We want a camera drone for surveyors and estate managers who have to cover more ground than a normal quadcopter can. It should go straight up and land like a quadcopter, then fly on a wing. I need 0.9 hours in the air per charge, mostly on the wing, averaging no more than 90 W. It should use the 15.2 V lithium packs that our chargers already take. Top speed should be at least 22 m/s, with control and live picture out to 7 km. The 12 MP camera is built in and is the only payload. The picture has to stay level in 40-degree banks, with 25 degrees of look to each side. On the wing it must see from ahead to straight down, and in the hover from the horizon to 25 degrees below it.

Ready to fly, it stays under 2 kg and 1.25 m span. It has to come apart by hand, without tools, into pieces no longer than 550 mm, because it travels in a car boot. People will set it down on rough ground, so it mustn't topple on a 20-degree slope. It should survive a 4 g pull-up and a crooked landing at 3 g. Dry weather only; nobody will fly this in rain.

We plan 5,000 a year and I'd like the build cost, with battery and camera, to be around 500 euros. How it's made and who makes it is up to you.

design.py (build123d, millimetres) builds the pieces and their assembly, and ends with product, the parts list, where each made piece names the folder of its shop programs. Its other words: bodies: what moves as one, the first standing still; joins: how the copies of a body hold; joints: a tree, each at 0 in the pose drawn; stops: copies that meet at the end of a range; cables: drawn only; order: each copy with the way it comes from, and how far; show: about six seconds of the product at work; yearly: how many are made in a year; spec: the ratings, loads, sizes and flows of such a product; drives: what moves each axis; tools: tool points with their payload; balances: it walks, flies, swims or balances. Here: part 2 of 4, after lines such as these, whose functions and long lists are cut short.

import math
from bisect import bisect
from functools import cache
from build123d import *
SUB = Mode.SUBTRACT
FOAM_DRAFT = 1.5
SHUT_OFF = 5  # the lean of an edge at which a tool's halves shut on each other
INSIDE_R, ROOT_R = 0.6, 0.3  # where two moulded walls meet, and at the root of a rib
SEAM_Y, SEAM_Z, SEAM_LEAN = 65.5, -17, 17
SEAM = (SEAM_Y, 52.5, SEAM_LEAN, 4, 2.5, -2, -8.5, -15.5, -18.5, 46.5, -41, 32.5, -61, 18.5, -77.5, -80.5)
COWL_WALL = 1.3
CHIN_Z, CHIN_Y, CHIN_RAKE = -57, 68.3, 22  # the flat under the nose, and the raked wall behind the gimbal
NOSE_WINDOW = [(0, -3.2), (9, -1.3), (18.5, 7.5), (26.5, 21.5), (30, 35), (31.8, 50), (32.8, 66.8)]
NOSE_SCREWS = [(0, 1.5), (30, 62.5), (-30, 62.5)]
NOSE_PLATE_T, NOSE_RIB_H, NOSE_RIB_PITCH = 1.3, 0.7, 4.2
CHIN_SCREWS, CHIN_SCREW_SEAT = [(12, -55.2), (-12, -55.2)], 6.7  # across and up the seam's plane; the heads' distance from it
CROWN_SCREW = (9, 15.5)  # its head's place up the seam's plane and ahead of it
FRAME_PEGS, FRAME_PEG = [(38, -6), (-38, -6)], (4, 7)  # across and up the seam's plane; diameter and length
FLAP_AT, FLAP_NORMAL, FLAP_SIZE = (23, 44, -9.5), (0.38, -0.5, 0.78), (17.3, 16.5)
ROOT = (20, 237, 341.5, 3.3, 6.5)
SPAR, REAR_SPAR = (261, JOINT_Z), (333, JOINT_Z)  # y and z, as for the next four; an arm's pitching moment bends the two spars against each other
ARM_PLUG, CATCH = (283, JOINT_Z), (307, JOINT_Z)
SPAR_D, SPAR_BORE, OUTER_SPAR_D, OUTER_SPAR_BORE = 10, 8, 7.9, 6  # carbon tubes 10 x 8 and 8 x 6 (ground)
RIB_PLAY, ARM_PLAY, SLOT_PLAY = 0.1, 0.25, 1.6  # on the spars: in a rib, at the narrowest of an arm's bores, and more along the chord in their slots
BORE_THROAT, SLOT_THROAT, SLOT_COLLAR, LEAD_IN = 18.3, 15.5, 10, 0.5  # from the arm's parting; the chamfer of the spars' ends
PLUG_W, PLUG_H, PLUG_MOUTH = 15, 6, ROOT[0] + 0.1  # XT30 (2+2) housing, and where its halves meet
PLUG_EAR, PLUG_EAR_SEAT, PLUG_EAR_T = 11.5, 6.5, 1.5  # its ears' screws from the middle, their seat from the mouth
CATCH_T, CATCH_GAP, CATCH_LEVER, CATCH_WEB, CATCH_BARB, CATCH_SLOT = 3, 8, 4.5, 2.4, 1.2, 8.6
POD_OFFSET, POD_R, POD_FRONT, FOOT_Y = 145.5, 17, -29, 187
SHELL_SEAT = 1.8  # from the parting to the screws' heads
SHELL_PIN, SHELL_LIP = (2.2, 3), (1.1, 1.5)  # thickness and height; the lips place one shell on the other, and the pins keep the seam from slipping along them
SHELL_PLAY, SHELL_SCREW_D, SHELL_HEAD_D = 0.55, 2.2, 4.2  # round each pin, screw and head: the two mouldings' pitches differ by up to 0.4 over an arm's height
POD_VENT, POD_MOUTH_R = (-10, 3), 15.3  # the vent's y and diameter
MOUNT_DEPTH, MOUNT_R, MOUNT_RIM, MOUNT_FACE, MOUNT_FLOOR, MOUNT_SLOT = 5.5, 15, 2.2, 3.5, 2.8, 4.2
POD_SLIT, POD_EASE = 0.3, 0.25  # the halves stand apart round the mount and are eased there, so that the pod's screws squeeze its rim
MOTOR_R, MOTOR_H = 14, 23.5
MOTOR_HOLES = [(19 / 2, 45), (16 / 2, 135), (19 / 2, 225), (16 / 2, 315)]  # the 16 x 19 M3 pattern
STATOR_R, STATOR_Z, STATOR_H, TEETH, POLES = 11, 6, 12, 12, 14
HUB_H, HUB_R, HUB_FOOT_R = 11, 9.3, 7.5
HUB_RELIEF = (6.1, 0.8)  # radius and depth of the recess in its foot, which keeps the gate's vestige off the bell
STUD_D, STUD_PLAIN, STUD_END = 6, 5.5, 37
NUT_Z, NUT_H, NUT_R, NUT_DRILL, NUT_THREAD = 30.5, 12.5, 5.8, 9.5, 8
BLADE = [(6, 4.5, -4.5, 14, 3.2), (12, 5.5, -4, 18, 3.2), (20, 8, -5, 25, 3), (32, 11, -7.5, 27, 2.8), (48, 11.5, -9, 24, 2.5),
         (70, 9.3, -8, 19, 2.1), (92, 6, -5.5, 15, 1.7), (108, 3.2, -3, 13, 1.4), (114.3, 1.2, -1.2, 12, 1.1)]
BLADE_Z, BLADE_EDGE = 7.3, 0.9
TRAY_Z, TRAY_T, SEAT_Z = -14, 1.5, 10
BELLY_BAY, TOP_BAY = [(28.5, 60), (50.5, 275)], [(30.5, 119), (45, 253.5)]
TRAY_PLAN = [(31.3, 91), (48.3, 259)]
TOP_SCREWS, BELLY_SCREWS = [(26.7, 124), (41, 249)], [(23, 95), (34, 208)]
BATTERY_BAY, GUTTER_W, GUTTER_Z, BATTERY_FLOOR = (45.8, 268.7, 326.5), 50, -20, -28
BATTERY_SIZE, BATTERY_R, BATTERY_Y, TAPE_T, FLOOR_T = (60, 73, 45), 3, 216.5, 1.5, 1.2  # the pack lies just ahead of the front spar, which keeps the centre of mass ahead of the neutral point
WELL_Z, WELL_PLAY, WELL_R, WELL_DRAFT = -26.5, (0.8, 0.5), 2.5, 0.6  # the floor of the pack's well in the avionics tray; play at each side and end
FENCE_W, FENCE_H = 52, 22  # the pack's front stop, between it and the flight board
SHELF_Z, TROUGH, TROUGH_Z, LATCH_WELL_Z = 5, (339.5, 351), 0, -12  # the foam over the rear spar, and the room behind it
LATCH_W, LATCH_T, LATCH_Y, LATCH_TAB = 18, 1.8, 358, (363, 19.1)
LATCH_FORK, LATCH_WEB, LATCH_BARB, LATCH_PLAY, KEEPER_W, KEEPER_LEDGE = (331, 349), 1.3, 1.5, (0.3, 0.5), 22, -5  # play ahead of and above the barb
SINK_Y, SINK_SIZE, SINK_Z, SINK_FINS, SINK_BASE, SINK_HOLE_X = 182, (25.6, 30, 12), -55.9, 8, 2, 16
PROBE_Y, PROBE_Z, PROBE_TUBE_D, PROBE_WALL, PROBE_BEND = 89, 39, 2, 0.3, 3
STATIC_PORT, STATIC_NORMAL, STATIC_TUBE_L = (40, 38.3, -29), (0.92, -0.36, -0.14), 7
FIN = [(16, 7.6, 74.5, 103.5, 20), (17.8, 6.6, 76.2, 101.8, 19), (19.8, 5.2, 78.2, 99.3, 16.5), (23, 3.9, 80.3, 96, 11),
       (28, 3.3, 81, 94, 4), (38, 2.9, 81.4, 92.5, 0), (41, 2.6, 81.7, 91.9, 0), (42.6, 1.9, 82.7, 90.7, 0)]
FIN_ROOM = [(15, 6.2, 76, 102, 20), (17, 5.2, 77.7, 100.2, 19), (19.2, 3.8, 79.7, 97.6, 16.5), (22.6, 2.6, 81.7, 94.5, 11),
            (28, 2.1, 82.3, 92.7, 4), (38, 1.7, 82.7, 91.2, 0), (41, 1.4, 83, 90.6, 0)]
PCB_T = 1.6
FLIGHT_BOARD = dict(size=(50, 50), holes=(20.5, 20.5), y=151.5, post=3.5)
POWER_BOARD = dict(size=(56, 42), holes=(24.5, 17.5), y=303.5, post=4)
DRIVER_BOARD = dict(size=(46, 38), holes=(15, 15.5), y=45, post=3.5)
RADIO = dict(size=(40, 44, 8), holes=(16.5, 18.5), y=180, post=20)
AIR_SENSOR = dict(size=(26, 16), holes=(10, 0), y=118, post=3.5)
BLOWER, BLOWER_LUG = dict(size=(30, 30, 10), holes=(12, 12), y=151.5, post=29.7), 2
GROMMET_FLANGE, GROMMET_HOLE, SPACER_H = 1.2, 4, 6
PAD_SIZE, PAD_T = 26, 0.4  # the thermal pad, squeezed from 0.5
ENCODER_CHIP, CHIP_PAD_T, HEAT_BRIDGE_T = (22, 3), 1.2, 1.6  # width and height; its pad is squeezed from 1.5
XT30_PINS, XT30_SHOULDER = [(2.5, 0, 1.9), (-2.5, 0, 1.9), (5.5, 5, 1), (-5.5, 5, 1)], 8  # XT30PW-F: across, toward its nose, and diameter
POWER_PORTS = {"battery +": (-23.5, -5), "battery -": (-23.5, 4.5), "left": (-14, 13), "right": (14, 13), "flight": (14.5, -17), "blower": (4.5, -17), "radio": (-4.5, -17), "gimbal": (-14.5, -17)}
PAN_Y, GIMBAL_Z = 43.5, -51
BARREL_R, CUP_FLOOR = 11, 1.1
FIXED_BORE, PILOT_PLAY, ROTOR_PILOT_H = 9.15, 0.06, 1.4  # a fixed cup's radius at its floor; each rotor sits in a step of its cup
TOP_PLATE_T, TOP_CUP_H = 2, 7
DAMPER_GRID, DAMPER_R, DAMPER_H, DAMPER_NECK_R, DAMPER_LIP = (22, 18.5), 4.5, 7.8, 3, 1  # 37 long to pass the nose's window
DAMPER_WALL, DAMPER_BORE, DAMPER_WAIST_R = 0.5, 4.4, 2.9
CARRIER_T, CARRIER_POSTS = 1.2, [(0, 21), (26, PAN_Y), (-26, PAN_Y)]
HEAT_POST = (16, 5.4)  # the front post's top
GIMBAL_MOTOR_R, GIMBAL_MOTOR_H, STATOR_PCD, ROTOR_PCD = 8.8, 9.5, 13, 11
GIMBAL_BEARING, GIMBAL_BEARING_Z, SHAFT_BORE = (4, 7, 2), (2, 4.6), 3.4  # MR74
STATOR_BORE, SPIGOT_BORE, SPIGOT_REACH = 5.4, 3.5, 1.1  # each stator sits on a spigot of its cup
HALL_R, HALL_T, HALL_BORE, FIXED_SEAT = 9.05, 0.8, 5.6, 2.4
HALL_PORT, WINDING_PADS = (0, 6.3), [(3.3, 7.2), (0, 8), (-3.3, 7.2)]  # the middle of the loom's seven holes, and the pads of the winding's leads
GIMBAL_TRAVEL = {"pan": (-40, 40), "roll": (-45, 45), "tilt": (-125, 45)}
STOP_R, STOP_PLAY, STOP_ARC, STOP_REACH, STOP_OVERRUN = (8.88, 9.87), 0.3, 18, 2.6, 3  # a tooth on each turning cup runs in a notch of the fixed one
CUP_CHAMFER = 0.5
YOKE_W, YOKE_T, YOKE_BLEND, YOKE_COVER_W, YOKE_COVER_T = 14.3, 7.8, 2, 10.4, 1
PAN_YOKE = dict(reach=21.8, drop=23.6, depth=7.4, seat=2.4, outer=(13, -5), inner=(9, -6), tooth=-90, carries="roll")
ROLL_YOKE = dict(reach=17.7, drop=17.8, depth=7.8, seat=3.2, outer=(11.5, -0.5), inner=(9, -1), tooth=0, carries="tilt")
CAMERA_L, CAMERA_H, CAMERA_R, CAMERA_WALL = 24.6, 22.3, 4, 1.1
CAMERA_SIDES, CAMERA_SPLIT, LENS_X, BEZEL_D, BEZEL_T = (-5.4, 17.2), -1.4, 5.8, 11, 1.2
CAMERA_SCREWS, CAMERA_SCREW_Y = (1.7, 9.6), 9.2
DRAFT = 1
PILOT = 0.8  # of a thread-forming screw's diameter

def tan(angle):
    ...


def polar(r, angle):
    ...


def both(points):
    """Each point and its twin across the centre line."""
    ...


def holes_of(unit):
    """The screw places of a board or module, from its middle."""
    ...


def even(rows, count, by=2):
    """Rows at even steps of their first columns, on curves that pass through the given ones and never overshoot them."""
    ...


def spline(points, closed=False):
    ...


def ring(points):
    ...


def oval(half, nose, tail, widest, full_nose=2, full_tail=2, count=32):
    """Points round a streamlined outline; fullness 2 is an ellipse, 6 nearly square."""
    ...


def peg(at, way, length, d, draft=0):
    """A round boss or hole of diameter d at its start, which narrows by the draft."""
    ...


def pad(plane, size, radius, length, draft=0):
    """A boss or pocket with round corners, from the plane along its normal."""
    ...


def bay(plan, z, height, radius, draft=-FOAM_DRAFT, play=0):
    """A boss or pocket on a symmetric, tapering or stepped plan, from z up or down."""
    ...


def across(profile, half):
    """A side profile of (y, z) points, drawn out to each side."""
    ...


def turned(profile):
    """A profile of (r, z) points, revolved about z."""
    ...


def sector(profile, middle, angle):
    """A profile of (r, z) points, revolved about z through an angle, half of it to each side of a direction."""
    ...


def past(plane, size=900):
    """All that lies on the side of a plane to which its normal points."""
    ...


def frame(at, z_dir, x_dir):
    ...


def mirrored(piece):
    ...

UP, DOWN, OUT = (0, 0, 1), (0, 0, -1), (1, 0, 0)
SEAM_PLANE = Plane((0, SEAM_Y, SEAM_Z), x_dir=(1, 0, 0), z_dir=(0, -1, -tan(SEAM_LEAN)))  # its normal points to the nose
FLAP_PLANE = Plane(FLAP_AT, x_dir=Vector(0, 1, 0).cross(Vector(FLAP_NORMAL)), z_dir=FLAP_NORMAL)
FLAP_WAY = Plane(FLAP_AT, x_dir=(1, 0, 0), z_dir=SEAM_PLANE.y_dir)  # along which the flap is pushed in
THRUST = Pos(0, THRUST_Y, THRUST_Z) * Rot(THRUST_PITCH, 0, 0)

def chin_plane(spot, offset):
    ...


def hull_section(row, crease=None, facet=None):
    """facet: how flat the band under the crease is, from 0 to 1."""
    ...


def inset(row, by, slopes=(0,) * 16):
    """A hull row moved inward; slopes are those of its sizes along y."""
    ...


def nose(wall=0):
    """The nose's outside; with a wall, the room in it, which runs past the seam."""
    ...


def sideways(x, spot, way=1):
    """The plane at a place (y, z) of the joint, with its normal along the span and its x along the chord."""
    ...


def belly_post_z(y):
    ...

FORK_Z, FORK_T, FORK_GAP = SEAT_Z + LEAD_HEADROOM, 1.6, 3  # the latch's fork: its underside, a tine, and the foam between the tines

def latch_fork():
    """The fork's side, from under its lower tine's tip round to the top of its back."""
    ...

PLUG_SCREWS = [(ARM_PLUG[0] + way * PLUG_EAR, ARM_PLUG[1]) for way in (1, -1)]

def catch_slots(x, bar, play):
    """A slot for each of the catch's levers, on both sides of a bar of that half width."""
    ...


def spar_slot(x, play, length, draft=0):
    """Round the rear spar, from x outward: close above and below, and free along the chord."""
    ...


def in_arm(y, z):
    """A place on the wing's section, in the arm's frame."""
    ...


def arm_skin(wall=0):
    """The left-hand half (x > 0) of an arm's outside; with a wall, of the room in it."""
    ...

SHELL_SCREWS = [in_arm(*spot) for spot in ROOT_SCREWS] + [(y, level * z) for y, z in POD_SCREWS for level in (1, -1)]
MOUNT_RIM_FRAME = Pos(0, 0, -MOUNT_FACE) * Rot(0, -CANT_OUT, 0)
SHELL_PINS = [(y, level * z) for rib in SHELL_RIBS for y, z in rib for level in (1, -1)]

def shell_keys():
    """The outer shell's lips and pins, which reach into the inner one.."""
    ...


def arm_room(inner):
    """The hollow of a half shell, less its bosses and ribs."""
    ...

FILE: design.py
def arm_bores(inner):
    """Holes that the core makes: for the spars, sized at their narrow ends; the inner shell's sockets and the plug's pilots, or the outer shell's pilots."""
    land = 3
    slot = spar_slot(SLOT_THROAT - land, ARM_PLAY + 2 * land * tan(0.5), land, 0.5)
    funnel = Solid.extrude_taper(slot.faces().sort_by(Axis.X)[0], (SLOT_THROAT - land - SLOT_COLLAR) * Vector(-1, 0, 0), -10)
    bores = [peg((BORE_THROAT, *in_arm(*SPAR)), (-1, 0, 0), BORE_THROAT, SPAR_D + ARM_PLAY, -0.5), slot.fuse(funnel).moved(THRUST.inverse())]
    if inner:
        bores += [peg((0, *spot), OUT, SHELL_PIN[1] + 1.5, SHELL_PIN[0] + SHELL_PLAY, 0.5) for spot in SHELL_PINS]
        return bores + [peg((PLUG_MOUTH - PLUG_EAR_SEAT, *in_arm(*spot)), OUT, PLUG_EAR_SEAT - 1.2, 2 * PILOT + 0.05, 0.5) for spot in PLUG_SCREWS]
    return bores + [peg((0, *spot), OUT, 5.6 if spot[0] > 100 else 7.5, SHELL_SCREW_D * PILOT + 0.05, 0.5) for spot in SHELL_SCREWS]


def pod_slits():
    """The gap between each pod's halves, and the vent in its outer edge."""
    slits = [pad(sideways(0, (POD_FRONT + 13, level * POD_OFFSET)), (48, 2 * POD_R + 4), 0, POD_SLIT / 2) for level in (1, -1)]
    return slits + [peg((0, POD_VENT[0], level * (POD_OFFSET + POD_R - 3)), (0, 0, level), 4, POD_VENT[1]) for level in (1, -1)]


def arm_wells(inner):
    """Openings that the cavity makes: the spars' lead-ins, the catch's slots and, in the inner shell, the plug's window and the screws' wells."""
    lead_ins = [peg((BORE_THROAT, *SPAR), OUT, 3, SPAR_D + ARM_PLAY, -25), spar_slot(SLOT_THROAT, ARM_PLAY, 5, -12)]
    wells = [tool.moved(THRUST.inverse()) for tool in lead_ins + catch_slots(ROOT[0] - 3, CATCH_GAP / 2 - CATCH_BARB - (0.1 if inner else 0.4), 0.2)]
    if inner:
        wells.append(pad(sideways(ROOT[0] - 3, ARM_PLUG), (PLUG_W + 0.1, PLUG_H + 0.1), 0.5, 5).moved(THRUST.inverse()))
        wells += [tool for spot in SHELL_SCREWS for tool in (peg((SHELL_SEAT, *spot), OUT, 20, SHELL_HEAD_D + SHELL_PLAY, -0.6), peg((0, *spot), OUT, SHELL_SEAT, SHELL_SCREW_D + SHELL_PLAY))]
    return wells


@cache
def arm_shell(inner):
    with BuildPart() as shell:
        add(arm_skin())
        add(arm_room(inner), mode=SUB)
        add(arm_bores(inner) + arm_wells(inner), mode=SUB)
        add(pod_slits(), mode=SUB)
        if not inner:
            add(shell_keys())
    return shell.part


def make_left_outer_shell():
    return arm_shell(False)


def make_left_inner_shell():
    return mirrored(arm_shell(True))


def make_right_outer_shell():
    return mirrored(arm_shell(False))


def make_right_inner_shell():
    return arm_shell(True)


def mount_hollow():
    return peg((0, 0, -MOUNT_FLOOR), DOWN, 6, 25, -DRAFT)


def make_motor_mount():
    """A wedge that cants the motor outward."""
    rim = Plane(MOUNT_RIM_FRAME)
    with BuildPart() as mount:
        add(peg((0, 0, -8), UP, 8, 2 * MOUNT_R))
        add(past(rim.offset(MOUNT_RIM / 2)), mode=SUB)
        add(peg((0, 0, 0), DOWN, 8, 27.4, -DRAFT))
        add(past(rim.offset(-MOUNT_RIM / 2).reverse()), mode=SUB)
        add(mount_hollow(), mode=SUB)
        with BuildSketch():
            Circle(3.5)
            with Locations([polar(*hole) for hole in MOTOR_HOLES]):
                Circle(1.6)
            with GridLocations(28, 0, 2, 1):
                SlotOverall(12, MOUNT_SLOT)
        extrude(amount=-8, mode=SUB)
    return mount.part


# ---------------------------------------------------------------- rotor
def blade_section(r, leading, trailing, angle, thickness):
    def spot(c, side):
        y = leading + c * (trailing - leading)
        belly = (thickness - BLADE_EDGE) * 2.6 * (c + 0.02) ** 0.5 * (1 - c) * min(c * 12, 1)
        return r, y, BLADE_Z + y * tan(angle) + side * BLADE_EDGE / 2 + belly * (0.85 if side > 0 else -0.15)

    top, low = ([spot(c, side) for c in (0, 0.1, 0.25, 0.43, 0.62, 0.81, 1)] for side in (1, -1))
    return Wire([spline(top), Edge.make_line(top[-1], low[-1]), spline(low[::-1]), Edge.make_line(low[0], top[0])])


def hub_bore():
    return peg((0, 0, 0), UP, NUT_Z - MOTOR_H, STUD_D + 0.2)


@cache
def moulded_propeller():
    blade, (r, depth) = Solid.make_loft([blade_section(*row) for row in even(BLADE, 20, 1)]), HUB_RELIEF
    with BuildPart() as propeller:
        add(turned([(0, depth), (r - 0.1, depth), (r, 0), (HUB_FOOT_R, 0), (HUB_FOOT_R + 0.2, 3), (HUB_R, 5), (HUB_R, HUB_H - 0.8), (HUB_R - 0.8, HUB_H), (0, HUB_H)]))
        add([blade, blade.rotate(Axis.Z, 180)])
        add(hub_bore(), mode=SUB)
    return propeller.part


def nut_in_hub():
    """The room that the nut takes, with its bore plugged."""
    with BuildPart() as room:
        add(make_spinner_nut())
        add([peg((0, 0, 0), UP, NUT_DRILL, STUD_D + 0.4), peg((0, 0, 0), UP, NUT_H - 1.2, STUD_D - 0.6)])
    return room.part.moved(Pos(0, 0, NUT_Z - MOTOR_H))


@cache
def make_right_hand_propeller():
    """Moulded over its knurled nut: it is spun on by the blades, and the motor's torque draws it tight against the bell."""
    with BuildPart() as propeller:
        add(moulded_propeller())
        add(nut_in_hub(), mode=SUB)
    return propeller.part


def make_left_hand_propeller():
    return make_right_hand_propeller().mirror(Plane.XZ)


def make_spinner_nut():
    """M6 x 1 in either hand."""
    with BuildPart() as nut:
        with BuildSketch(Plane.XZ):
            with BuildLine():
                Polyline((0, NUT_H), (0, NUT_DRILL + 2.5 / tan(59)), (2.5, NUT_DRILL), (2.5, NUT_THREAD), (STUD_D / 2, NUT_THREAD), (STUD_D / 2, 0),
                         (NUT_R - 0.3, 0), (NUT_R, 0.3), (NUT_R, NUT_H - NUT_R))
                RadiusArc((NUT_R, NUT_H - NUT_R), (0, NUT_H), -NUT_R)
            make_face()
        revolve()
    return nut.part


def make_motor_base():
    with BuildPart() as base:
        add(turned([(4, 0), (13, 0), (13.7, 0.7), (13.7, 4.2), (12.6, 4.2), (12.6, 3.4), (5, 3.4), (5, 18), (4, 18), (4, 14), (3.4, 14), (3.4, 5.6), (4, 5.6)]))
        with BuildSketch():
            with Locations([polar(*hole) for hole in MOTOR_HOLES]):
                Circle(1.5)
        extrude(amount=3.4, mode=SUB)
        with PolarLocations(11, 4), Locations((0, 0, 1.3)):
            Box(7, 5.5, 2.6, mode=SUB)
        with PolarLocations(9.8, 4):
            Box(4.6, 5.5, 8, mode=SUB)
    return base.part


def toothed(z, height, r0, r1, count, tooth, shoe):
    with BuildPart() as core:
        with BuildSketch(Plane.XY.offset(z)):
            Circle(r1)
            Circle(r1 - shoe, mode=SUB)
            with PolarLocations(r1, count, 180 / count):
                Rectangle(3 * shoe, tooth * 0.7, mode=SUB)
            with PolarLocations((r0 + r1) / 2, count):
                Rectangle(r1 - r0 - shoe, tooth)
            Circle(r0 + tooth * 0.7)
            Circle(r0, mode=SUB)
        extrude(amount=height)
    return core.part


def make_motor_stator():
    return toothed(STATOR_Z, STATOR_H, 5, STATOR_R, TEETH, 1.6, 0.8)


def make_motor_winding():
    with BuildPart() as winding:
        with PolarLocations(8.15, TEETH), Locations((0, 0, STATOR_Z + STATOR_H / 2)):
            Box(3.7, 3.2, STATOR_H + 2.8)
            Box(3.7, 1.6, STATOR_H, mode=SUB)
        add(turned([(6, STATOR_Z - 1.8), (7.5, STATOR_Z - 1.8), (7.5, STATOR_Z - 0.8), (6, STATOR_Z - 0.8)]))
    return winding.part


def make_motor_bell():
    with BuildPart() as bell:
        add(turned([(13.3, 4.8), (MOTOR_R, 4.8), (MOTOR_R, 20), (12.6, 22.3), (8, MOTOR_H), (1.5, MOTOR_H), (1.5, 18), (2.1, 18), (2.1, 18.5), (4, 19.5), (4, 21.3), (11.5, 20.6), (13.3, 19)]))
        for k in range(5):
            add(sector([(8, 19.7), (15, 19.7), (15, 25), (8, 25)], 25 + 72 * k, 50), mode=SUB)
    return bell.part


def make_motor_magnets():
    with BuildPart() as magnets:
        add(turned([(STATOR_R + 0.3, STATOR_Z), (13.3, STATOR_Z), (13.3, STATOR_Z + STATOR_H), (STATOR_R + 0.3, STATOR_Z + STATOR_H)]))
        with PolarLocations(STATOR_R + 0.8, POLES), Locations((0, 0, STATOR_Z + STATOR_H / 2)):
            Box(2, 1.2, STATOR_H, mode=SUB)
    return magnets.part


def make_motor_shaft():
    """With its retaining ring and the M6 stud, whose plain foot centres the propeller."""
    return turned([(0, 0.3), (1.5, 0.3), (1.5, 1), (2.1, 1), (2.1, 1.6), (1.5, 1.6), (1.5, MOTOR_H), (STUD_D / 2, MOTOR_H), (STUD_D / 2, STUD_END - 0.6), (STUD_D / 2 - 0.6, STUD_END), (0, STUD_END)])


def make_bearing_ring(size, outer):
    bore, outside, width = size
    split = bore / 2 + (outside - bore) / 6
    r0, r1 = (split + 0.05, outside / 2) if outer else (bore / 2, split)
    return turned([(r0, 0), (r1, 0), (r1, width), (r0, width)])


# ---------------------------------------------------------------- nose
def chin_cut(wall=0):
    z, y = CHIN_Z + wall, CHIN_Y + wall * 1.1
    return across([(-20, z), (y, z), (y + 40 * tan(CHIN_RAKE), z - 40), (-20, z - 40)], 60)


def window_outline(z, play=0, aft=0):
    half = [(x - play * (x > 0), y + play * (1 - min(max(y, 0) / 33, 2)) + aft * (y > 60)) for x, y in NOSE_WINDOW]
    points = [Vector(-x, y, z) for x, y in half[:0:-1]] + [Vector(x, y, z) for x, y in half]
    return Wire([spline(points), Edge.make_line(points[-1], points[0])])


def nose_window(z, height, play=0):
    return Solid.extrude(Face(window_outline(z, play)), (0, 0, height))


NOSE_PLATE_TOP = CHIN_Z + NOSE_RIB_H + NOSE_PLATE_T
EAR_H, EAR_RAMP_Y, EAR_RAMP = 5.5, 45, 15.5
EAR_PLANE = Plane((0, EAR_RAMP_Y, NOSE_PLATE_TOP), (1, 0, 0), (0, -tan(EAR_RAMP), 1))


def chin_window():
    """The nose plate's opening; its rear edge leans as the seam does."""
    with BuildPart() as window:
        extrude(Face(window_outline(NOSE_PLATE_TOP, aft=1.1)), 3, DOWN)
        add(past(Plane((0, NOSE_WINDOW[-1][1], NOSE_PLATE_TOP), (1, 0, 0), (0, 1, tan(SEAM_LEAN + 1)))), mode=SUB)
    return window.part


def cowl_ears():
    """Lugs for the nose plate's screws: one on the tip, two on ribs that rise beside the window.."""
    (_, front), (x, y), _ = NOSE_SCREWS
    with BuildPart() as ear:
        for rise, r, reach in ((0, 2.3, 0.1), (EAR_H + 1, 2.4, 2.3)):
            with BuildSketch(Plane((x, y - reach / 2, NOSE_PLATE_TOP + rise), (0, 1, 0), UP)):
                SlotCenterToCenter(reach, 2 * r)
        loft(ruled=True)
        with BuildSketch(Plane.XY.offset(CHIN_Z)):
            Polygon((31.2, EAR_RAMP_Y - 5), (34, EAR_RAMP_Y - 5), (33.4, y + 3), (31.5, y + 3), align=None)
        extrude(amount=EAR_H + 3, taper=-0.6)
        add(past(EAR_PLANE), mode=SUB)
    return [ear.part, mirrored(ear.part), pad(Plane((0, front - 6, NOSE_PLATE_TOP), (0, 1, 0), UP), (16.8, 5), 2.3, EAR_H, 2)]


def flap_window(play=0):
    return pad(FLAP_WAY.offset(-9), (FLAP_SIZE[0] + play - 1.6, FLAP_SIZE[1] + play - 1.6), 1.8, 18, -5)


STIRRUP_T = 1.5
CROWN_SEAT = Plane(chin_plane((0, CROWN_SCREW[0]), CROWN_SCREW[1]).origin, x_dir=(1, 0, 0), z_dir=-SEAM_PLANE.y_dir)


def crown_stirrup():
    """A hollow rib under the cowl's crown."""
    seat, ahead = CROWN_SCREW
    with BuildPart() as stirrup:
        add(pad(chin_plane((0, seat + 10.05), ahead - 5.5), (7.7, 20), 1.5, 42, -0.5))
        add(pad(chin_plane((0, seat + STIRRUP_T + 10), ahead - 5.5), (5.1, 20), 0.3, 28, 0.5), mode=SUB)
    return stirrup.part


@cache
def cowl_room():
    with BuildPart() as room:
        add(nose(COWL_WALL))
        add(chin_cut(COWL_WALL), mode=SUB)
        fillet(room.edges(Select.LAST).filter_by(GeomType.BSPLINE).sort_by(Axis.Z)[0], INSIDE_R)
        fillet(room.edges().filter_by(lambda edge: edge.length > SEAM_Y and abs(edge.center().X) > SEAM[1] / 2).sort_by(Axis.Z)[-2:], INSIDE_R)
        add(crown_stirrup(), mode=SUB)
        fillet(room.edges(Select.LAST).filter_by(GeomType.BSPLINE).filter_by(lambda edge: abs(edge.center().X) < 5 and edge.length < SEAM_Y - 5), ROOT_R)
        add(cowl_ears(), mode=SUB)
        add([peg(chin_plane(spot, CHIN_SCREW_SEAT - 1.2).origin, SEAM_PLANE.z_dir, 4.5, 6.8, -DRAFT) for spot in CHIN_SCREWS], mode=SUB)
    return room.part


def chin_wells():
    return [tool for spot in CHIN_SCREWS for at in [chin_plane(spot, CHIN_SCREW_SEAT).origin]
            for tool in (peg(at, SEAM_PLANE.z_dir, 6, 4.6, -DRAFT), peg(at, -SEAM_PLANE.z_dir, 1.2, 2.4))]


STATIC_PLANES = [Plane((side * STATIC_PORT[0], *STATIC_PORT[1:]), z_dir=(-side * STATIC_NORMAL[0], -STATIC_NORMAL[1], -STATIC_NORMAL[2])) for side in (1, -1)]

def make_cowl():
    with BuildPart() as cowl:
        add(nose())
        add(chin_cut(), mode=SUB)
        add(cowl_room(), mode=SUB)
        add([chin_window(), flap_window(), *chin_wells()], mode=SUB)
        add([peg((x, y, NOSE_PLATE_TOP), UP, EAR_H + 0.5, 2 * PILOT) for x, y in NOSE_SCREWS], mode=SUB)
        add(peg(CROWN_SEAT.offset(0.5).origin, -CROWN_SEAT.z_dir, STIRRUP_T + 1, 2.4), mode=SUB)
        add([peg(port.offset(-1).origin, port.z_dir, 4, PROBE_TUBE_D + 0.1) for port in STATIC_PLANES], mode=SUB)
    return cowl.part


FLAP_DEPTH, FLAP_LIP = 3.2, 0.5


def make_card_flap():
    """It seats in the window's taper, and its lip snaps behind the wall."""
    with BuildPart() as lip:
        add(flap_window(2 * FLAP_LIP))
        add(nose(COWL_WALL), mode=Mode.INTERSECT)
    with BuildPart() as flap:
        add(flap_window())
        add(nose(), mode=Mode.INTERSECT)
        add(lip.part)
        add(past(FLAP_PLANE.offset(-FLAP_DEPTH).reverse()), mode=SUB)
        add(pad(Plane(FLAP_PLANE.from_local_coords((6.5, 0, -1.2)), FLAP_WAY.x_dir, FLAP_WAY.z_dir), (1.4, 7), 0.6, 5), mode=SUB)  # for a fingernail
    return flap.part


FRAME_T = 1.5


def moulded_nose_frame():
    """A bulkhead, pegged and glued to the foam."""
    outline = lambda by, ahead: hull_section(inset(SEAM, by), SEAM_Z).moved(Pos(SEAM_PLANE.z_dir * ahead))
    with BuildPart() as bulkhead:
        add(Solid.make_loft([outline(COWL_WALL + 0.45, 0), outline(COWL_WALL + 1.5, 3)], ruled=True))
        add(Solid.make_loft([outline(COWL_WALL + 3.1, FRAME_T), outline(COWL_WALL + 2.9, 3.5)], ruled=True), mode=SUB)
        add(pad(chin_plane((0, -17), 0), (46, 28), 6, 4), mode=SUB)
        for spot in CHIN_SCREWS:
            at = chin_plane(spot, 0).origin
            add(peg(at, SEAM_PLANE.z_dir, CHIN_SCREW_SEAT - 1.2, 5, DRAFT))
            add(peg(at, SEAM_PLANE.z_dir, CHIN_SCREW_SEAT, 2.2 * PILOT), mode=SUB)
        add(pad(chin_plane((0, CROWN_SCREW[0] + STIRRUP_T + 2.15), 0), (4.8, 4.4), 0.5, CROWN_SCREW[1] + 3.5, 0.5))
        add([peg(chin_plane(spot, 0).origin, -SEAM_PLANE.z_dir, FRAME_PEG[1], FRAME_PEG[0], DRAFT) for spot in FRAME_PEGS])
    return bulkhead.part


def make_nose_frame():
    with BuildPart() as bulkhead:
        add(moulded_nose_frame())
        add(peg(CROWN_SEAT.origin, -CROWN_SEAT.z_dir, STIRRUP_T + 5, 1.75), mode=SUB)
    return bulkhead.part


CARRIER_Z = GIMBAL_Z + DAMPER_H
POST_TAP, POST_DRAFT = 5.5, 1.5
HEAT_FACE = Plane((0, CARRIER_POSTS[0][1] - HEAT_POST[1] / 2, CARRIER_Z), x_dir=(1, 0, 0), z_dir=(0, -1, tan(POST_DRAFT)))  # the front post's forward side
HEAT_SCREWS = [HEAT_FACE.from_local_coords(spot) for spot in both([(5, -5.5)])]


def plate_opening(z, height, grow=0):
    return pad(Plane((0, PAN_Y, z)), (38 + grow, 37 + grow), 9, height)


@cache
def cast_nose_plate():
    """Ribbed on the slant outside; three posts inside carry the gimbal's carrier, and the wide front one takes the encoder's heat."""
    skin = CHIN_Z + NOSE_RIB_H
    with BuildPart() as grooves:
        with BuildSketch(Plane((0, 35, skin), x_dir=(1, 1, 0), z_dir=DOWN)):
            with GridLocations(NOSE_RIB_PITCH, 0, 23, 1):
                Rectangle(1.9, 110)
        extrude(amount=NOSE_RIB_H, taper=-15)
        add(nose_window(CHIN_Z, NOSE_RIB_H, 1.7), mode=Mode.INTERSECT)
        add([peg((x, y, CHIN_Z), UP, 1, 6.5) for x, y in NOSE_SCREWS], mode=SUB)
    with BuildPart() as plate:
        add(nose_window(CHIN_Z, NOSE_PLATE_TOP - CHIN_Z, 0.2))
        add([grooves.part, plate_opening(CHIN_Z, 3)], mode=SUB)
        add([peg((x, y, CARRIER_Z), DOWN, CARRIER_Z - NOSE_PLATE_TOP, 4.4, -POST_DRAFT) for x, y in CARRIER_POSTS[1:]])
        add(pad(Plane((*CARRIER_POSTS[0], CARRIER_Z), (1, 0, 0), DOWN), HEAT_POST, 1, CARRIER_Z - NOSE_PLATE_TOP, -POST_DRAFT))
    return plate.part


def make_nose_plate():
    with BuildPart() as plate:
        add(cast_nose_plate())
        for x, y in CARRIER_POSTS:
            add([peg((x, y, CARRIER_Z), DOWN, POST_TAP, 2), peg((x, y, CARRIER_Z), DOWN, POST_TAP + 1.5, 1.6)], mode=SUB)
        add([peg((x, y, CHIN_Z), UP, 3, 2.2) for x, y in NOSE_SCREWS], mode=SUB)
        add([peg(at, -HEAT_FACE.z_dir, HEAT_POST[1] + 1, 2) for at in HEAT_SCREWS], mode=SUB)
    return plate.part


def heat_bridge_profile():
    """An angle, as (y, z): one leg lies on the nose plate's front post, the other on the encoder's pad."""
    t, foot, under, tip = HEAT_BRIDGE_T, NOSE_PLATE_TOP + 2, CHIP_TOP + CHIP_PAD_T, DRIVER_BOARD["y"] + ENCODER_CHIP[0] / 2
    low, high = (HEAT_FACE.origin.Y + (z - CARRIER_Z) * tan(POST_DRAFT) for z in (foot, under))
    return [(low, foot), (high, under - 1), (high + 1, under), (tip, under), (tip, under + t), (high + 0.3, under + t), (high - t, under - 0.3), (low - t, foot)]


def make_heat_bridge():
    """7 K/W from the video encoder to the ribbed nose plate.."""
    with BuildPart() as bridge:
        with BuildSketch(Plane.YZ):
            Polygon(*heat_bridge_profile(), align=None)
        extrude(amount=ENCODER_CHIP[0] / 2, both=True)
        add([peg(at - HEAT_FACE.z_dir, HEAT_FACE.z_dir, HEAT_BRIDGE_T + 2, 2.4) for at in HEAT_SCREWS], mode=SUB)
    return bridge.part


DAMPERS = [(i * DAMPER_GRID[0], j * DAMPER_GRID[1]) for i in (1, -1) for j in (1, -1)]


def make_gimbal_carrier():
    """The gimbal hangs under it on four dampers."""
    board = [(x, y + DRIVER_BOARD["y"] - PAN_Y) for x, y in holes_of(DRIVER_BOARD)]
    with BuildPart() as carrier:
        with BuildSketch() as plan:
            half = [(23.5, -25), (27.2, -19), (29.5, -2), (29.5, 4), (26.5, 12), (26.5, 23)]
            Polygon(*half, *[(-x, y) for x, y in half[::-1]], align=None)
            fillet(plan.vertices(), 2)
            with Locations(DAMPERS):
                Circle(DAMPER_NECK_R, mode=SUB)
            with Locations([(x, y - PAN_Y) for x, y in CARRIER_POSTS]):
                Circle(1.1, mode=SUB)
            RectangleRounded(22, 20, 5, mode=SUB)
        extrude(amount=CARRIER_T)
        add([peg((x, y, CARRIER_T + DRIVER_BOARD["post"]), DOWN, DRIVER_BOARD["post"], 4.2, -DRAFT) for x, y in board])
        add([peg((x, y, 0), UP, 6, 2 * PILOT) for x, y in board], mode=SUB)
    return carrier.part


def damper_core():
    """The hollow of a damper: a bore that swells inside the ball."""
    r, low, high = DAMPER_BORE / 2, -TOP_PLATE_T / 2 - DAMPER_LIP, DAMPER_H + CARRIER_T + DAMPER_LIP
    with BuildPart() as core:
        with BuildSketch(Plane.XZ):
            with BuildLine():
                Polyline((r, 0.9), (r, low), (0, low), (0, high), (r, high), (r, DAMPER_H - 0.9))
                ThreePointArc((r, DAMPER_H - 0.9), (DAMPER_R - DAMPER_WALL, DAMPER_H / 2), (r, 0.9))
            make_face()
        revolve()
    return core.part


def make_damper():
    """A hollow ball of 30 Shore A between two grommet ends; z = 0 is the gimbal's top plate.
    At 0.48 N/mm each, the gimbal bounces at 32 Hz, and a tenth of the rotors' 110 Hz reaches the camera."""
    low, high, neck, lip, waist = -TOP_PLATE_T / 2, DAMPER_H + CARRIER_T, DAMPER_NECK_R, DAMPER_NECK_R + 0.8, DAMPER_WAIST_R
    with BuildPart() as damper:
        with BuildSketch(Plane.XZ):
            with BuildLine():
                Polyline((waist, 0.8), (lip, 0.8), (lip, 0), (neck, 0), (neck, low), (lip, low), (lip, low - DAMPER_LIP), (0, low - DAMPER_LIP), (0, high + DAMPER_LIP),
                         (lip, high + DAMPER_LIP), (lip, high), (neck, high), (neck, DAMPER_H), (lip, DAMPER_H), (lip, DAMPER_H - 0.8), (waist, DAMPER_H - 0.8))
                ThreePointArc((waist, DAMPER_H - 0.8), (DAMPER_R, DAMPER_H / 2), (waist, 0.8))
            make_face()
        revolve()
        add(damper_core(), mode=SUB)
    return damper.part


def fin_section(z, half, front, rear, tilt, grow=0):
    return ring([(x, y, z + (y - PROBE_Y) * tan(tilt)) for x, y in oval(half + grow, front - grow, rear + grow, (front + rear) / 2 - 1, count=16)])


def fin(rows):
    return Solid.make_loft([fin_section(*row) for row in even(rows, 28, 3)])


PROBE_TIP = FIN[5][2]


def make_probe_fin():
    with BuildPart() as part:
        add(fin(FIN))
        add(fin(FIN_ROOM), mode=SUB)
        add(peg((0, PROBE_TIP - 1, PROBE_Z), (0, 1, 0), 4, PROBE_TUBE_D + 0.1), mode=SUB)
    return part.part


PROBE_LEGS = (2.8, 16)


def make_probe_tube():
    """Open to the ram air at the origin; the hose goes on the lower leg."""
    ahead, down = PROBE_LEGS
    with BuildPart() as tube:
        with BuildLine(Plane.YZ) as path:
            FilletPolyline((0, 0), (ahead + PROBE_BEND, 0), (ahead + PROBE_BEND, -down - PROBE_BEND), radius=PROBE_BEND)
        with BuildSketch(Plane.XZ):
            Circle(PROBE_TUBE_D / 2)
            Circle(PROBE_TUBE_D / 2 - PROBE_WALL, mode=SUB)
        sweep(path=path.line)
    return tube.part


def make_static_tube():
    """Flush with the cowl at z = 0."""
    with BuildPart() as tube:
        with BuildSketch():
            Circle(PROBE_TUBE_D / 2)
            Circle(PROBE_TUBE_D / 2 - PROBE_WALL, mode=SUB)
        extrude(amount=STATIC_TUBE_L)
    return tube.part


# ---------------------------------------------------------------- gimbal
def triple(pcd, first=-90):
    return [polar(pcd / 2, first + 120 * k) for k in range(3)]


def head_wells():
    return [peg((x, y, 0), DOWN, 0.4, 3.5) for x, y in triple(STATOR_PCD)]


def stop_notch(axis, mouth):
    """In the rim of a fixed cup, whose mouth is at that z; its middle is toward -y."""
    low, high = GIMBAL_TRAVEL[axis]
    r = STOP_R[1] + STOP_PLAY
    return sector([(GIMBAL_MOTOR_R, mouth - STOP_REACH), (r, mouth - STOP_REACH), (r, mouth + 0.1), (GIMBAL_MOTOR_R, mouth + 0.1)], -90, high - low + 2 * STOP_OVERRUN + STOP_ARC)


def stop_tooth(angle, floor, mouth):
    """A rib in a turning cup, which stands past its mouth."""
    r0, r1 = STOP_R
    return sector([(r0, floor), (r1, floor), (r1, mouth + STOP_REACH), (r0, mouth + STOP_REACH)], angle, STOP_ARC)


def rotor_bore(floor, seat, mouth):
    """The inside of a turning cup: a step with a lead-in pilots the rotor."""
    r, top = GIMBAL_MOTOR_R + PILOT_PLAY / 2, seat + ROTOR_PILOT_H
    return turned([(0, floor), (r, floor), (r, top), (r + 0.4, top + 0.7), (r + 0.5, mouth), (0, mouth)])


def stator_bore(floor, seat, mouth):
    """The inside of a fixed cup, less the hollow spigot that passes the Hall board and pilots the stator."""
    r, tip = (STATOR_BORE - PILOT_PLAY) / 2, seat + HALL_T + SPIGOT_REACH
    rim = FIXED_BORE + (mouth - floor) * tan(0.5)
    return turned([(0, floor), (SPIGOT_BORE / 2, floor), (SPIGOT_BORE / 2, tip), (r - 0.2, tip), (r, tip - 0.35), (r, floor), (FIXED_BORE, floor), (rim, mouth), (0, mouth)])


def make_top_plate():
    """z = 0 is its top; the pan motor's cup hangs under a cross with hollow flanks, and a window lets the loom in to its Hall board."""
    with BuildPart() as plate:
        with BuildSketch() as cross:
            Circle(BARREL_R + 2)
            for x, y in DAMPERS[:2]:
                SlotCenterPoint((0, 0), (x, y), 7)
            fillet(cross.vertices().filter_by(lambda v: math.hypot(v.X, v.Y) < BARREL_R + 3), 7)
            with Locations(DAMPERS):
                Circle(DAMPER_R + 0.1)
                Circle(DAMPER_NECK_R, mode=SUB)
            Circle(SPIGOT_BORE / 2, mode=SUB)
            with Locations(triple(STATOR_PCD)):
                Circle(0.9, mode=SUB)
            with Locations(HALL_PORT):
                SlotOverall(7.6, 4.2, mode=SUB)
        extrude(amount=-TOP_PLATE_T)
        add(peg((0, 0, -TOP_PLATE_T), DOWN, TOP_CUP_H - TOP_PLATE_T, 2 * BARREL_R + 0.1, 0.6))
        add(stop_notch("pan", TOP_CUP_H).moved(Rot(0, 180, 0)), mode=SUB)
        add(stator_bore(TOP_PLATE_T, TOP_PLATE_T, TOP_CUP_H).moved(Rot(0, 180, 0)), mode=SUB)
        add([peg((x, y, -TOP_PLATE_T / 2), DOWN, 2, 2 * DAMPER_R + 1) for x, y in DAMPERS], mode=SUB)
        add(head_wells(), mode=SUB)
    return plate.part


def cup_pads(seat, pcd):
    """Three pads, which run out into the wall, leave the looms a way under the motor."""
    return [pad(Plane((x, y, 0), (x, y, 0), UP), (11.3, 5.3), 2.5, seat) for x, y in triple(pcd + 6)]


def rotor_room(yoke):
    """The inside of a yoke's first cup, z from its back."""
    with BuildPart() as room:
        add(rotor_bore(CUP_FLOOR, yoke["seat"], yoke["depth"]))
        add(cup_pads(yoke["seat"], ROTOR_PCD), mode=SUB)
    return room.part


def cup_screws(seat, pcd, grip):
    return [tool for x, y in triple(pcd) for tool in (peg((x, y, 0), UP, seat - grip, 3.5), peg((x, y, 0), UP, seat, 1.8))]


def fixed_cup(yoke):
    """At the back of a yoke's second cup: z toward its mouth, y up the arm."""
    return frame((0, yoke["reach"], -yoke["drop"]), (0, -1, 0), (1, 0, 0))


def stator_room(yoke):
    """The inside of a yoke's second cup, with the next axis's stops; its spigot is open toward the arm, for the looms."""
    with BuildPart() as room, Locations(fixed_cup(yoke)):
        add([stator_bore(CUP_FLOOR, FIXED_SEAT, YOKE_T), stop_notch(yoke["carries"], YOKE_T)])
        add(sector([(1, CUP_FLOOR), (STATOR_BORE, CUP_FLOOR), (STATOR_BORE, YOKE_T), (1, YOKE_T)], 90, 130))
        add(cup_pads(FIXED_SEAT, STATOR_PCD), mode=SUB)
    return room.part


def barrel(r, height, draft=0):
    """A cup's outside, with a chamfer at its back."""
    back = r - height * tan(draft)
    return turned([(0, 0), (back - CUP_CHAMFER, 0), (back, CUP_CHAMFER), (r, height), (0, height)])


def yoke_cover(yoke, play=0, out=0):
    """The strip that closes a yoke's cable channel."""
    (y0, z1), reach, top, t = yoke["outer"], yoke["reach"], yoke["depth"], YOKE_COVER_T
    slope = (top - z1) / (reach - y0)
    end, start = FIXED_BORE - 1 - yoke["drop"] - play, top - 1.2 + play
    y, inward = y0 + (top - start) / slope, t * math.hypot(1, 1 / slope)
    return across([(y + out, start), (reach + out, z1), (reach + out, end), (reach - t, end), (reach - t, z1 - (inward - t) * slope), (y - inward, start)], YOKE_COVER_W / 2 + play)


@cache
def yoke_channel(reach, drop, depth, inner):
    y, floor = inner[0] + 0.7, reach - YOKE_T + 1.3
    with BuildPart() as channel:
        add(across([(7.5, CUP_FLOOR), (y, CUP_FLOOR), (floor, inner[1] + 0.8), (floor, FIXED_BORE - 0.95 - drop), (reach, FIXED_BORE - 1.05 - drop), (reach, depth - 2.2), (7.5, depth - 2.4)], 6))
        add(pad(Plane((0, reach, 0), (1, 0, 0), (0, -1, 0)), (8, 80), 0, 16, DRAFT), mode=Mode.INTERSECT)
    return channel.part


def gimbal_yoke(yoke):
    """A cup on the rotor of one motor (z from its back) and a cranked, hollow arm to the cup of the next stator."""
    reach, drop, depth, seat, outer, inner, tooth, _ = yoke.values()
    knee, shoulder = (reach - YOKE_T, inner[1]), (outer[0], depth)
    with BuildPart() as part:
        with BuildSketch(Plane.YZ) as side:
            Polygon((5, 0), (inner[0], 0), knee, (reach - YOKE_T, -drop), (reach, -drop), (reach, outer[1]), shoulder, (5, depth), align=None)
            fillet([corner for corner in side.vertices() if min(math.dist((corner.X, corner.Y), spot) for spot in (knee, shoulder)) < 0.01], YOKE_BLEND)
        extrude(amount=10, both=True)
        add(pad(Plane((0, 5, 0), (1, 0, 0), (0, 1, 0)), (YOKE_W + 0.3, 80), 0, 20, DRAFT), mode=Mode.INTERSECT)
        add([barrel(BARREL_R, depth), barrel(BARREL_R, YOKE_T, DRAFT).moved(fixed_cup(yoke))])
        add([rotor_room(yoke), stator_room(yoke)], mode=SUB)
        add(stop_tooth(tooth, CUP_FLOOR, depth))
        add([yoke_channel(reach, drop, depth, inner), yoke_cover(yoke, 0.05, 2)], mode=SUB)
        add(cup_screws(seat, ROTOR_PCD, 2), mode=SUB)
        add([tool.moved(fixed_cup(yoke)) for tool in cup_screws(FIXED_SEAT, STATOR_PCD, 1.6)], mode=SUB)
    return part.part


def grip_seat(yoke):
    """On the floor of a yoke's channel, just above the second cup."""
    return frame((0, yoke["reach"] - YOKE_T + 1.3, BARREL_R + 0.7 - yoke["drop"]), (0, 1, 0), (1, 0, 0))


def make_pan_arm():
    return gimbal_yoke(PAN_YOKE)


def make_roll_arm():
    return gimbal_yoke(ROLL_YOKE)


def make_pan_arm_cover():
    return yoke_cover(PAN_YOKE)


def make_roll_arm_cover():
    return yoke_cover(ROLL_YOKE)


TILT_SEAT = FIXED_SEAT + HALL_T + GIMBAL_MOTOR_H - ROLL_YOKE["reach"]  # x of the tilt rotor's face
BAR = 3.5


def camera_box(end, wall, draft=0.6):
    """The camera's body from its split to one side; the origin is where the roll and tilt axes cross."""
    way = 1 if end > CAMERA_SPLIT else -1
    with BuildPart() as box:
        with BuildSketch(sideways(CAMERA_SPLIT, (0, 0), way)):
            Rectangle(CAMERA_L - 2 * wall, CAMERA_H - 2 * wall)
        extrude(amount=abs(end - CAMERA_SPLIT) - wall, taper=draft)
        fillet(box.faces().sort_by(Axis.X)[-1 if way > 0 else 0].edges().filter_by(Axis.Y), min(CAMERA_R, abs(end - CAMERA_SPLIT) - 0.3) - wall)
        ends = box.faces().sort_by(Axis.Y)
        fillet([edge for face in (ends[0], ends[-1]) for edge in face.edges() if abs(edge.center().X - CAMERA_SPLIT) > 0.01], INSIDE_R if wall else 1)
    return box.part


def moulded_camera_base():
    rim, cup = YOKE_T + 0.3 - ROLL_YOKE["reach"], frame((TILT_SEAT, 0, 0), (-1, 0, 0), (0, -1, 0))
    bar_y, bar_z = CAMERA_L / 2 - CAMERA_WALL - 0.05 - BAR / 2, CAMERA_H / 2 - CAMERA_WALL - 0.05 - BAR / 2
    with BuildPart() as base:
        add(camera_box(CAMERA_SIDES[0], 0))
        add(peg((CAMERA_SPLIT - 0.5, 0, 0), (-1, 0, 0), CAMERA_SPLIT - 0.5 - rim, 2 * BARREL_R, 0.6))
        with BuildSketch(sideways(rim + 1.2, (0, 0))):  # the barrel blends into the box
            RectangleRounded(2 * BARREL_R - 0.4, 2 * BARREL_R - 0.4, BARREL_R - 0.3)
        with BuildSketch(sideways(CAMERA_SPLIT - 2, (0, 0))):
            RectangleRounded(CAMERA_L - 0.6, CAMERA_H - 0.6, 5)
        loft(ruled=True)
        add(rotor_bore(0, 0, TILT_SEAT - rim).moved(cup), mode=SUB)
        add(stop_tooth(-sum(GIMBAL_TRAVEL["tilt"]) / 2, 0, TILT_SEAT - rim).moved(cup))
        add(pad(sideways(TILT_SEAT + 2, (-2, 0)), (17.5, 17), 2, 3), mode=SUB)
        for level in (1, -1):
            add(pad(sideways(CAMERA_SPLIT, (bar_y, level * bar_z)), (BAR, BAR), INSIDE_R + 0.15, 13.5, 0.6))
            add(pad(sideways(CAMERA_SPLIT, (-bar_y - 1, level * (bar_z + 1))), (1.5, 1.5), INSIDE_R, 2))
        add(peg((TILT_SEAT, 0, 0), OUT, 2, 4), mode=SUB)
        add([peg((TILT_SEAT, y, z), OUT, 2, 1.8) for y, z in triple(ROTOR_PCD, 180)], mode=SUB)
    return base.part


def make_camera_base():
    with BuildPart() as base:
        add(moulded_camera_base())
        add([peg((x, CAMERA_SCREW_Y, level * 5), (0, 0, level), 7, 1.1) for x in CAMERA_SCREWS for level in (1, -1)], mode=SUB)
    return base.part


def camera_shell_holes():
    """The lens's opening, and the screws' holes above and below."""
    return peg((LENS_X, -9, 0), (0, -1, 0), 30, BEZEL_D + 0.05), *([peg((x, CAMERA_SCREW_Y, level * 9), (0, 0, level), 6, 1.5) for x in CAMERA_SCREWS] for level in (1, -1))


def make_camera_shell():
    lens, above, below = camera_shell_holes()
    with BuildPart() as shell:
        add(camera_box(CAMERA_SIDES[1], 0))
        add(camera_box(CAMERA_SIDES[1], CAMERA_WALL), mode=SUB)
        add([lens, *above, *below], mode=SUB)
    return shell.part


BEZEL = [(3, 0), (BEZEL_D / 2, 0), (BEZEL_D / 2, BEZEL_T), (4.6, BEZEL_T), (3, 0.3)]


def make_lens_bezel():
    return turned(BEZEL)


def make_camera_module():
    """Sensor, gyroscope and lens, looking along -y."""
    with BuildPart() as module:
        add(pad(Plane((LENS_X, 10.6, 0), (1, 0, 0), (0, -1, 0)), (14, 13), 0.5, 12))
        add(peg((LENS_X, 0, 0), (0, -1, 0), 10.9, 10))
    return module.part


COIL_R = 5.55
STATOR_HUB_R, STATOR_LEG = 4.2, (8.5, 3.4)  # the metal foot: its hub, and its three legs' reach and width; the Hall board is bare under it


def make_gimbal_stator():
    with BuildPart() as stator:
        with BuildSketch():
            Circle(STATOR_HUB_R)
            with PolarLocations(STATOR_LEG[0] - 3.3, 3, -90):
                SlotOverall(6.6, STATOR_LEG[1])
            with Locations(triple(STATOR_PCD)):
                Circle(0.8, mode=SUB)
            Circle(STATOR_BORE / 2, mode=SUB)
        extrude(amount=2)
        add(turned([(3.5, 2), (4.1, 2), (4.1, 6.6), (3.5, 6.6), (3.5, 4.6), (3.1, 4.6), (3.1, 4), (3.5, 4)]))
        add(toothed(3, 3.2, 4.1, 7, 9, 1, 0.5))
        with PolarLocations(COIL_R, 9), Locations((0, 0, 4.6)):
            Box(1.7, 2.4, 4.2)
    return stator.part


def make_gimbal_rotor():
    """Bell, ring magnet and hollow shaft."""
    r, h, bore, shaft = GIMBAL_MOTOR_R, GIMBAL_MOTOR_H, SHAFT_BORE / 2, GIMBAL_BEARING[0] / 2
    with BuildPart() as rotor:
        add(turned([(bore, 1.5), (shaft + 0.4, 1.5), (shaft + 0.4, 2), (shaft, 2), (shaft, 6.6), (shaft + 0.4, 6.6), (shaft + 0.4, 7.2), (8.3, 7.2), (8.3, 6.7), (7.25, 6.7), (7.25, 2.5),
                    (r, 2.5), (r, h - 0.4), (r - 0.4, h), (bore + 2, h), (bore, h - 2)]))
        add([peg((x, y, h), DOWN, 2.3, 1.6) for x, y in triple(ROTOR_PCD)], mode=SUB)
    return rotor.part


# ---------------------------------------------------------------- trays and latch
TRAY_UNDER = TRAY_Z - TRAY_T
TRAY_SLOTS = [(30.5, 167), (29, 147)]  # for cables
UNITS_ABOVE, UNITS_BELOW = (FLIGHT_BOARD,), (RADIO, AIR_SENSOR)
BLOWER_SCREWS = [(x, y) for x, y in holes_of(BLOWER) if y < 0]  # its other end lies under the radio


def tray_posts():
    """x, y, z of the tip, and the screw's diameter."""
    posts = [(x, y, SEAT_Z, 2.2) for x, y in both(TOP_SCREWS)] + [(x, y, belly_post_z(y), 2.2) for x, y in both(BELLY_SCREWS)]
    posts += [(x, y + unit["y"], TRAY_Z + unit["post"], 2) for unit in UNITS_ABOVE for x, y in holes_of(unit)]
    posts += [(x, y + BLOWER["y"], TRAY_UNDER - BLOWER["post"], 2) for x, y in BLOWER_SCREWS]
    return posts + [(x, y + unit["y"], TRAY_UNDER - unit["post"], 2) for unit in UNITS_BELOW for x, y in holes_of(unit)]


WELL_SIZE = [size + 2 * play for size, play in zip(BATTERY_SIZE, WELL_PLAY)]


def post_length(x, y, tip):
    """From its tip to the far face of the tray, or of the well's floor; negative if it points down."""
    top = WELL_Z if abs(x) < WELL_SIZE[0] / 2 and abs(y - BATTERY_Y) < WELL_SIZE[1] / 2 else TRAY_Z
    return tip - top + TRAY_T * (tip > top)


def post_cores(way):
    """The hollows of the long posts that point up (1) or down (-1)."""
    return [peg((x, y, tip - way * 6), (0, 0, -way), length - 6, 3, -0.6) for x, y, tip, _ in tray_posts() if (length := way * post_length(x, y, tip)) > 12]


def post_pilots(way):
    """The screws' holes in the posts that point up (1) or down (-1)."""
    return [peg((x, y, tip), (0, 0, -way), min(length, 7), d * PILOT + 0.06, 0.6) for x, y, tip, d in tray_posts() if (length := way * post_length(x, y, tip)) > 0]


def battery_well(wall, top):
    """The room for the pack, up to that z; with a wall, its outside."""
    floor = WELL_Z - wall
    with BuildPart() as well:
        add(pad(Plane((0, BATTERY_Y, floor)), [size + 2 * wall for size in WELL_SIZE], WELL_R + wall, top - floor, -WELL_DRAFT))
        fillet(well.edges().group_by(Axis.Z)[0], INSIDE_R + wall)
    return well.part


def make_avionics_tray():
    """Glued under the bay's ledge."""
    fence_y = BATTERY_Y - WELL_SIZE[1] / 2 - TRAY_T / 2
    with BuildPart() as tray:
        add(bay(TRAY_PLAN, TRAY_UNDER, TRAY_T, 4, 0))
        add(battery_well(TRAY_T, TRAY_UNDER))
        fillet(tray.edges(Select.LAST).group_by(Axis.Z)[-1], INSIDE_R)
        add(pad(Plane((0, fence_y, TRAY_Z)), (FENCE_W, TRAY_T + 0.4), 0, FENCE_H, WELL_DRAFT))
        fillet(tray.edges(Select.LAST).group_by(Axis.Z)[0].sort_by(Axis.Y)[0], INSIDE_R)
        add(battery_well(0, SEAT_Z), mode=SUB)
        with BuildSketch(Plane.XY.offset(TRAY_UNDER)):
            with Locations(both(TRAY_SLOTS)):
                RectangleRounded(9, 11, 3)
            with Locations((0, TRAY_PLAN[0][1])):  # for the probe's hoses
                RectangleRounded(11, 10, 3)
        extrude(amount=TRAY_T, mode=SUB)
        for x, y, tip, _ in tray_posts():
            way, length = 1 if tip > TRAY_Z else -1, abs(post_length(x, y, tip))
            add(peg((x, y, tip), (0, 0, -way), length - TRAY_T, 5.4 if length > 12 else 4.4, -0.6))
        for way in (1, -1):
            add(post_cores(way) + post_pilots(way), mode=SUB)
    return tray.part


def keeper_strap():
    """The battery tray's underside and top, as (y, z): from its floor over the rear spar to the keeper.."""
    t, lean, front, rear = FLOOR_T, tan(FOAM_DRAFT), BATTERY_BAY[2] - 0.1, TROUGH[0] + 0.1
    over = SHELF_Z + INSIDE_R / 2  # its round bends clear the foam's edges
    rise, fall = front + (over - BATTERY_FLOOR) * lean, rear - (over - LATCH_WELL_Z) * lean
    nose, post = LATCH_Y, LATCH_Y - LATCH_BARB - LATCH_PLAY[0]
    under = [(front - 4, BATTERY_FLOOR), (front, BATTERY_FLOOR), (rise, over), (fall, over), (rear, LATCH_WELL_Z), (post - 0.2, LATCH_WELL_Z), (post, KEEPER_LEDGE), (nose, KEEPER_LEDGE)]
    top = [(front - 4, BATTERY_FLOOR + t), (front - t, BATTERY_FLOOR + t), (rise - t, over + t), (fall + t, over + t), (rear + t, LATCH_WELL_Z + t), (post - 2, LATCH_WELL_Z + t),
           (post - 1.7, KEEPER_LEDGE + 3.6), (post, KEEPER_LEDGE + 3.6), (nose, KEEPER_LEDGE + 0.6)]
    return under, top


def keeper_taper():
    """The strap narrows as it rises."""
    return pad(Plane((0, BATTERY_BAY[2], BATTERY_FLOOR)), (KEEPER_W, 80), 0, 40, SHUT_OFF)


POWER_Z = BATTERY_FLOOR + FLOOR_T + POWER_BOARD["post"]


def make_battery_tray():
    """The floor of the bay behind the pack, with four posts for the power board."""
    half, _, rear = BATTERY_BAY
    under, top = keeper_strap()
    with BuildPart() as tray:
        add(across(under + top[::-1], KEEPER_W))
        add(keeper_taper(), mode=Mode.INTERSECT)
        add(bay([(half - 0.3, BELLY_BAY[1][1] + 1), (half - 0.3, rear - 0.1)], BATTERY_FLOOR, FLOOR_T, 3, 0))
        for x, y in holes_of(POWER_BOARD):
            tip = (x, y + POWER_BOARD["y"], POWER_Z)
            add(peg(tip, DOWN, POWER_BOARD["post"], 4.4, -0.6))
            fillet(tray.edges(Select.LAST).group_by(Axis.Z)[0], INSIDE_R)
            add(peg(tip, DOWN, POWER_Z - BATTERY_FLOOR, 2 * PILOT + 0.06, 0.6), mode=SUB)
        corners = [under[2], under[3], under[6], top[1], top[4], top[5]]
        bends = tray.edges().filter_by(Axis.X).filter_by(lambda edge: min(math.dist((edge.center().Y, edge.center().Z), spot) for spot in corners) < 0.01)
        fillet(bends, INSIDE_R)
        add(bay([(FLOOR_T / 2, TROUGH[0] + 0.5), (FLOOR_T / 2, LATCH_Y - LATCH_BARB - 1.2)], LATCH_WELL_Z + FLOOR_T, 9, 0.2, 0.6))  # braces the keeper
    return tray.part

def make_cover_latch():
    """A rocker on a sprung web; its fork straddles the battery cover's foam and is glued there. 14 N forward on the tab swing the square barb off the keeper."""
    front, back, heel = LATCH_Y, LATCH_Y + LATCH_T, LATCH_FORK[1] + FORK_T
    tip, high = LATCH_TAB
    web, barb, catch = FORK_Z + LATCH_WEB, LATCH_Y - LATCH_BARB, KEEPER_LEDGE - LATCH_PLAY[1]
    profile = [*latch_fork(), (heel, web + 0.5), (heel + 0.5, web), (front - 0.8, web), (front, web + 0.8), (front, high + 2.4), (tip, high + 0.9), (tip, high - 0.9), (back, high - 0.3),
               (back, catch - 4), (front + 0.4, catch - 4), (barb, catch - 0.6), (barb, catch), (front, catch), (front, FORK_Z - 0.8), (front - 0.8, FORK_Z)]
    with BuildPart() as latch:
        with BuildSketch(Plane.YZ):
            Polygon(*profile, align=None)
        extrude(amount=LATCH_W / 2, dir=OUT)
        draft(latch.faces().filter_by(Axis.X, reverse=True), Plane.YZ, 0.5)
        mirror(about=Plane.YZ)
    return latch.part


def sink_profile():
    """Across the fins, from their tips; a foot on each side of the thermal pad takes the screw's force."""
    width, _, height = SINK_SIZE
    pitch, root, edge = (width - 1.3) / (SINK_FINS - 1), height - SINK_BASE, SINK_HOLE_X + 3
    fins = [(k * pitch - (width - 1.3) / 2 + dx, z) for k in range(SINK_FINS) for dx, z in ((-0.65, root), (-0.5, 0), (0.5, 0), (0.65, root))]
    foot = [(edge, root), (edge, height + PAD_T), (PAD_SIZE / 2 + 0.5, height + PAD_T), (PAD_SIZE / 2 + 0.5, height)]
    return [*((-x, z) for x, z in foot[::-1]), *fins, *foot]


def make_heat_sink():
    with BuildPart() as sink:
        with BuildSketch(Plane.XZ):
            Polygon(*sink_profile(), align=None)
        extrude(amount=SINK_SIZE[1] / 2, both=True)
        add([peg((x, y, 0), UP, 15, 2.2) for x, y in both([(SINK_HOLE_X, 0)])], mode=SUB)
    return sink.part


# ---------------------------------------------------------------- boards and bought units
def bare_board(unit, thickness=PCB_T, hole=2.2):
    with BuildPart() as board:
        with BuildSketch():
            RectangleRounded(*unit["size"][:2], 2)
            with Locations(holes_of(unit)):
                Circle(hole / 2, mode=SUB)
        extrude(amount=thickness)
    return board.part


def make_flight_board():
    return bare_board(FLIGHT_BOARD, hole=GROMMET_HOLE)


def make_power_board():
    with BuildPart() as board:
        add(bare_board(POWER_BOARD))
        add([peg((*POWER_PORTS[f"battery {pole}"], 0), UP, PCB_T, 3) for pole in "+-"], mode=SUB)
        for x, y in (POWER_PORTS["left"], POWER_PORTS["right"]):
            add([peg((x + aside, y + out, 0), UP, PCB_T, d) for aside, out, d in XT30_PINS], mode=SUB)
    return board.part


def make_gimbal_board():
    return bare_board(DRIVER_BOARD)


def make_hall_board():
    with BuildPart() as board:
        with BuildSketch():
            Circle(HALL_R)
            Circle(HALL_BORE / 2, mode=SUB)
            with Locations(triple(STATOR_PCD)):
                Circle(0.9, mode=SUB)
        extrude(amount=HALL_T)
    return board.part


def module(unit, *parts, thickness=1.2):
    """A bought board with its larger parts: x, y, size and height of each."""
    with BuildPart() as board:
        add(bare_board(unit, thickness))
        add([pad(Plane((x, y, thickness)), size, 0.6, height) for x, y, size, height in parts])
    return board.part


def make_video_encoder():
    return module(DRIVER_BOARD, (0, 0, (ENCODER_CHIP[0],) * 2, ENCODER_CHIP[1]), (19.5, 0, (2.6, 14), 13.5))
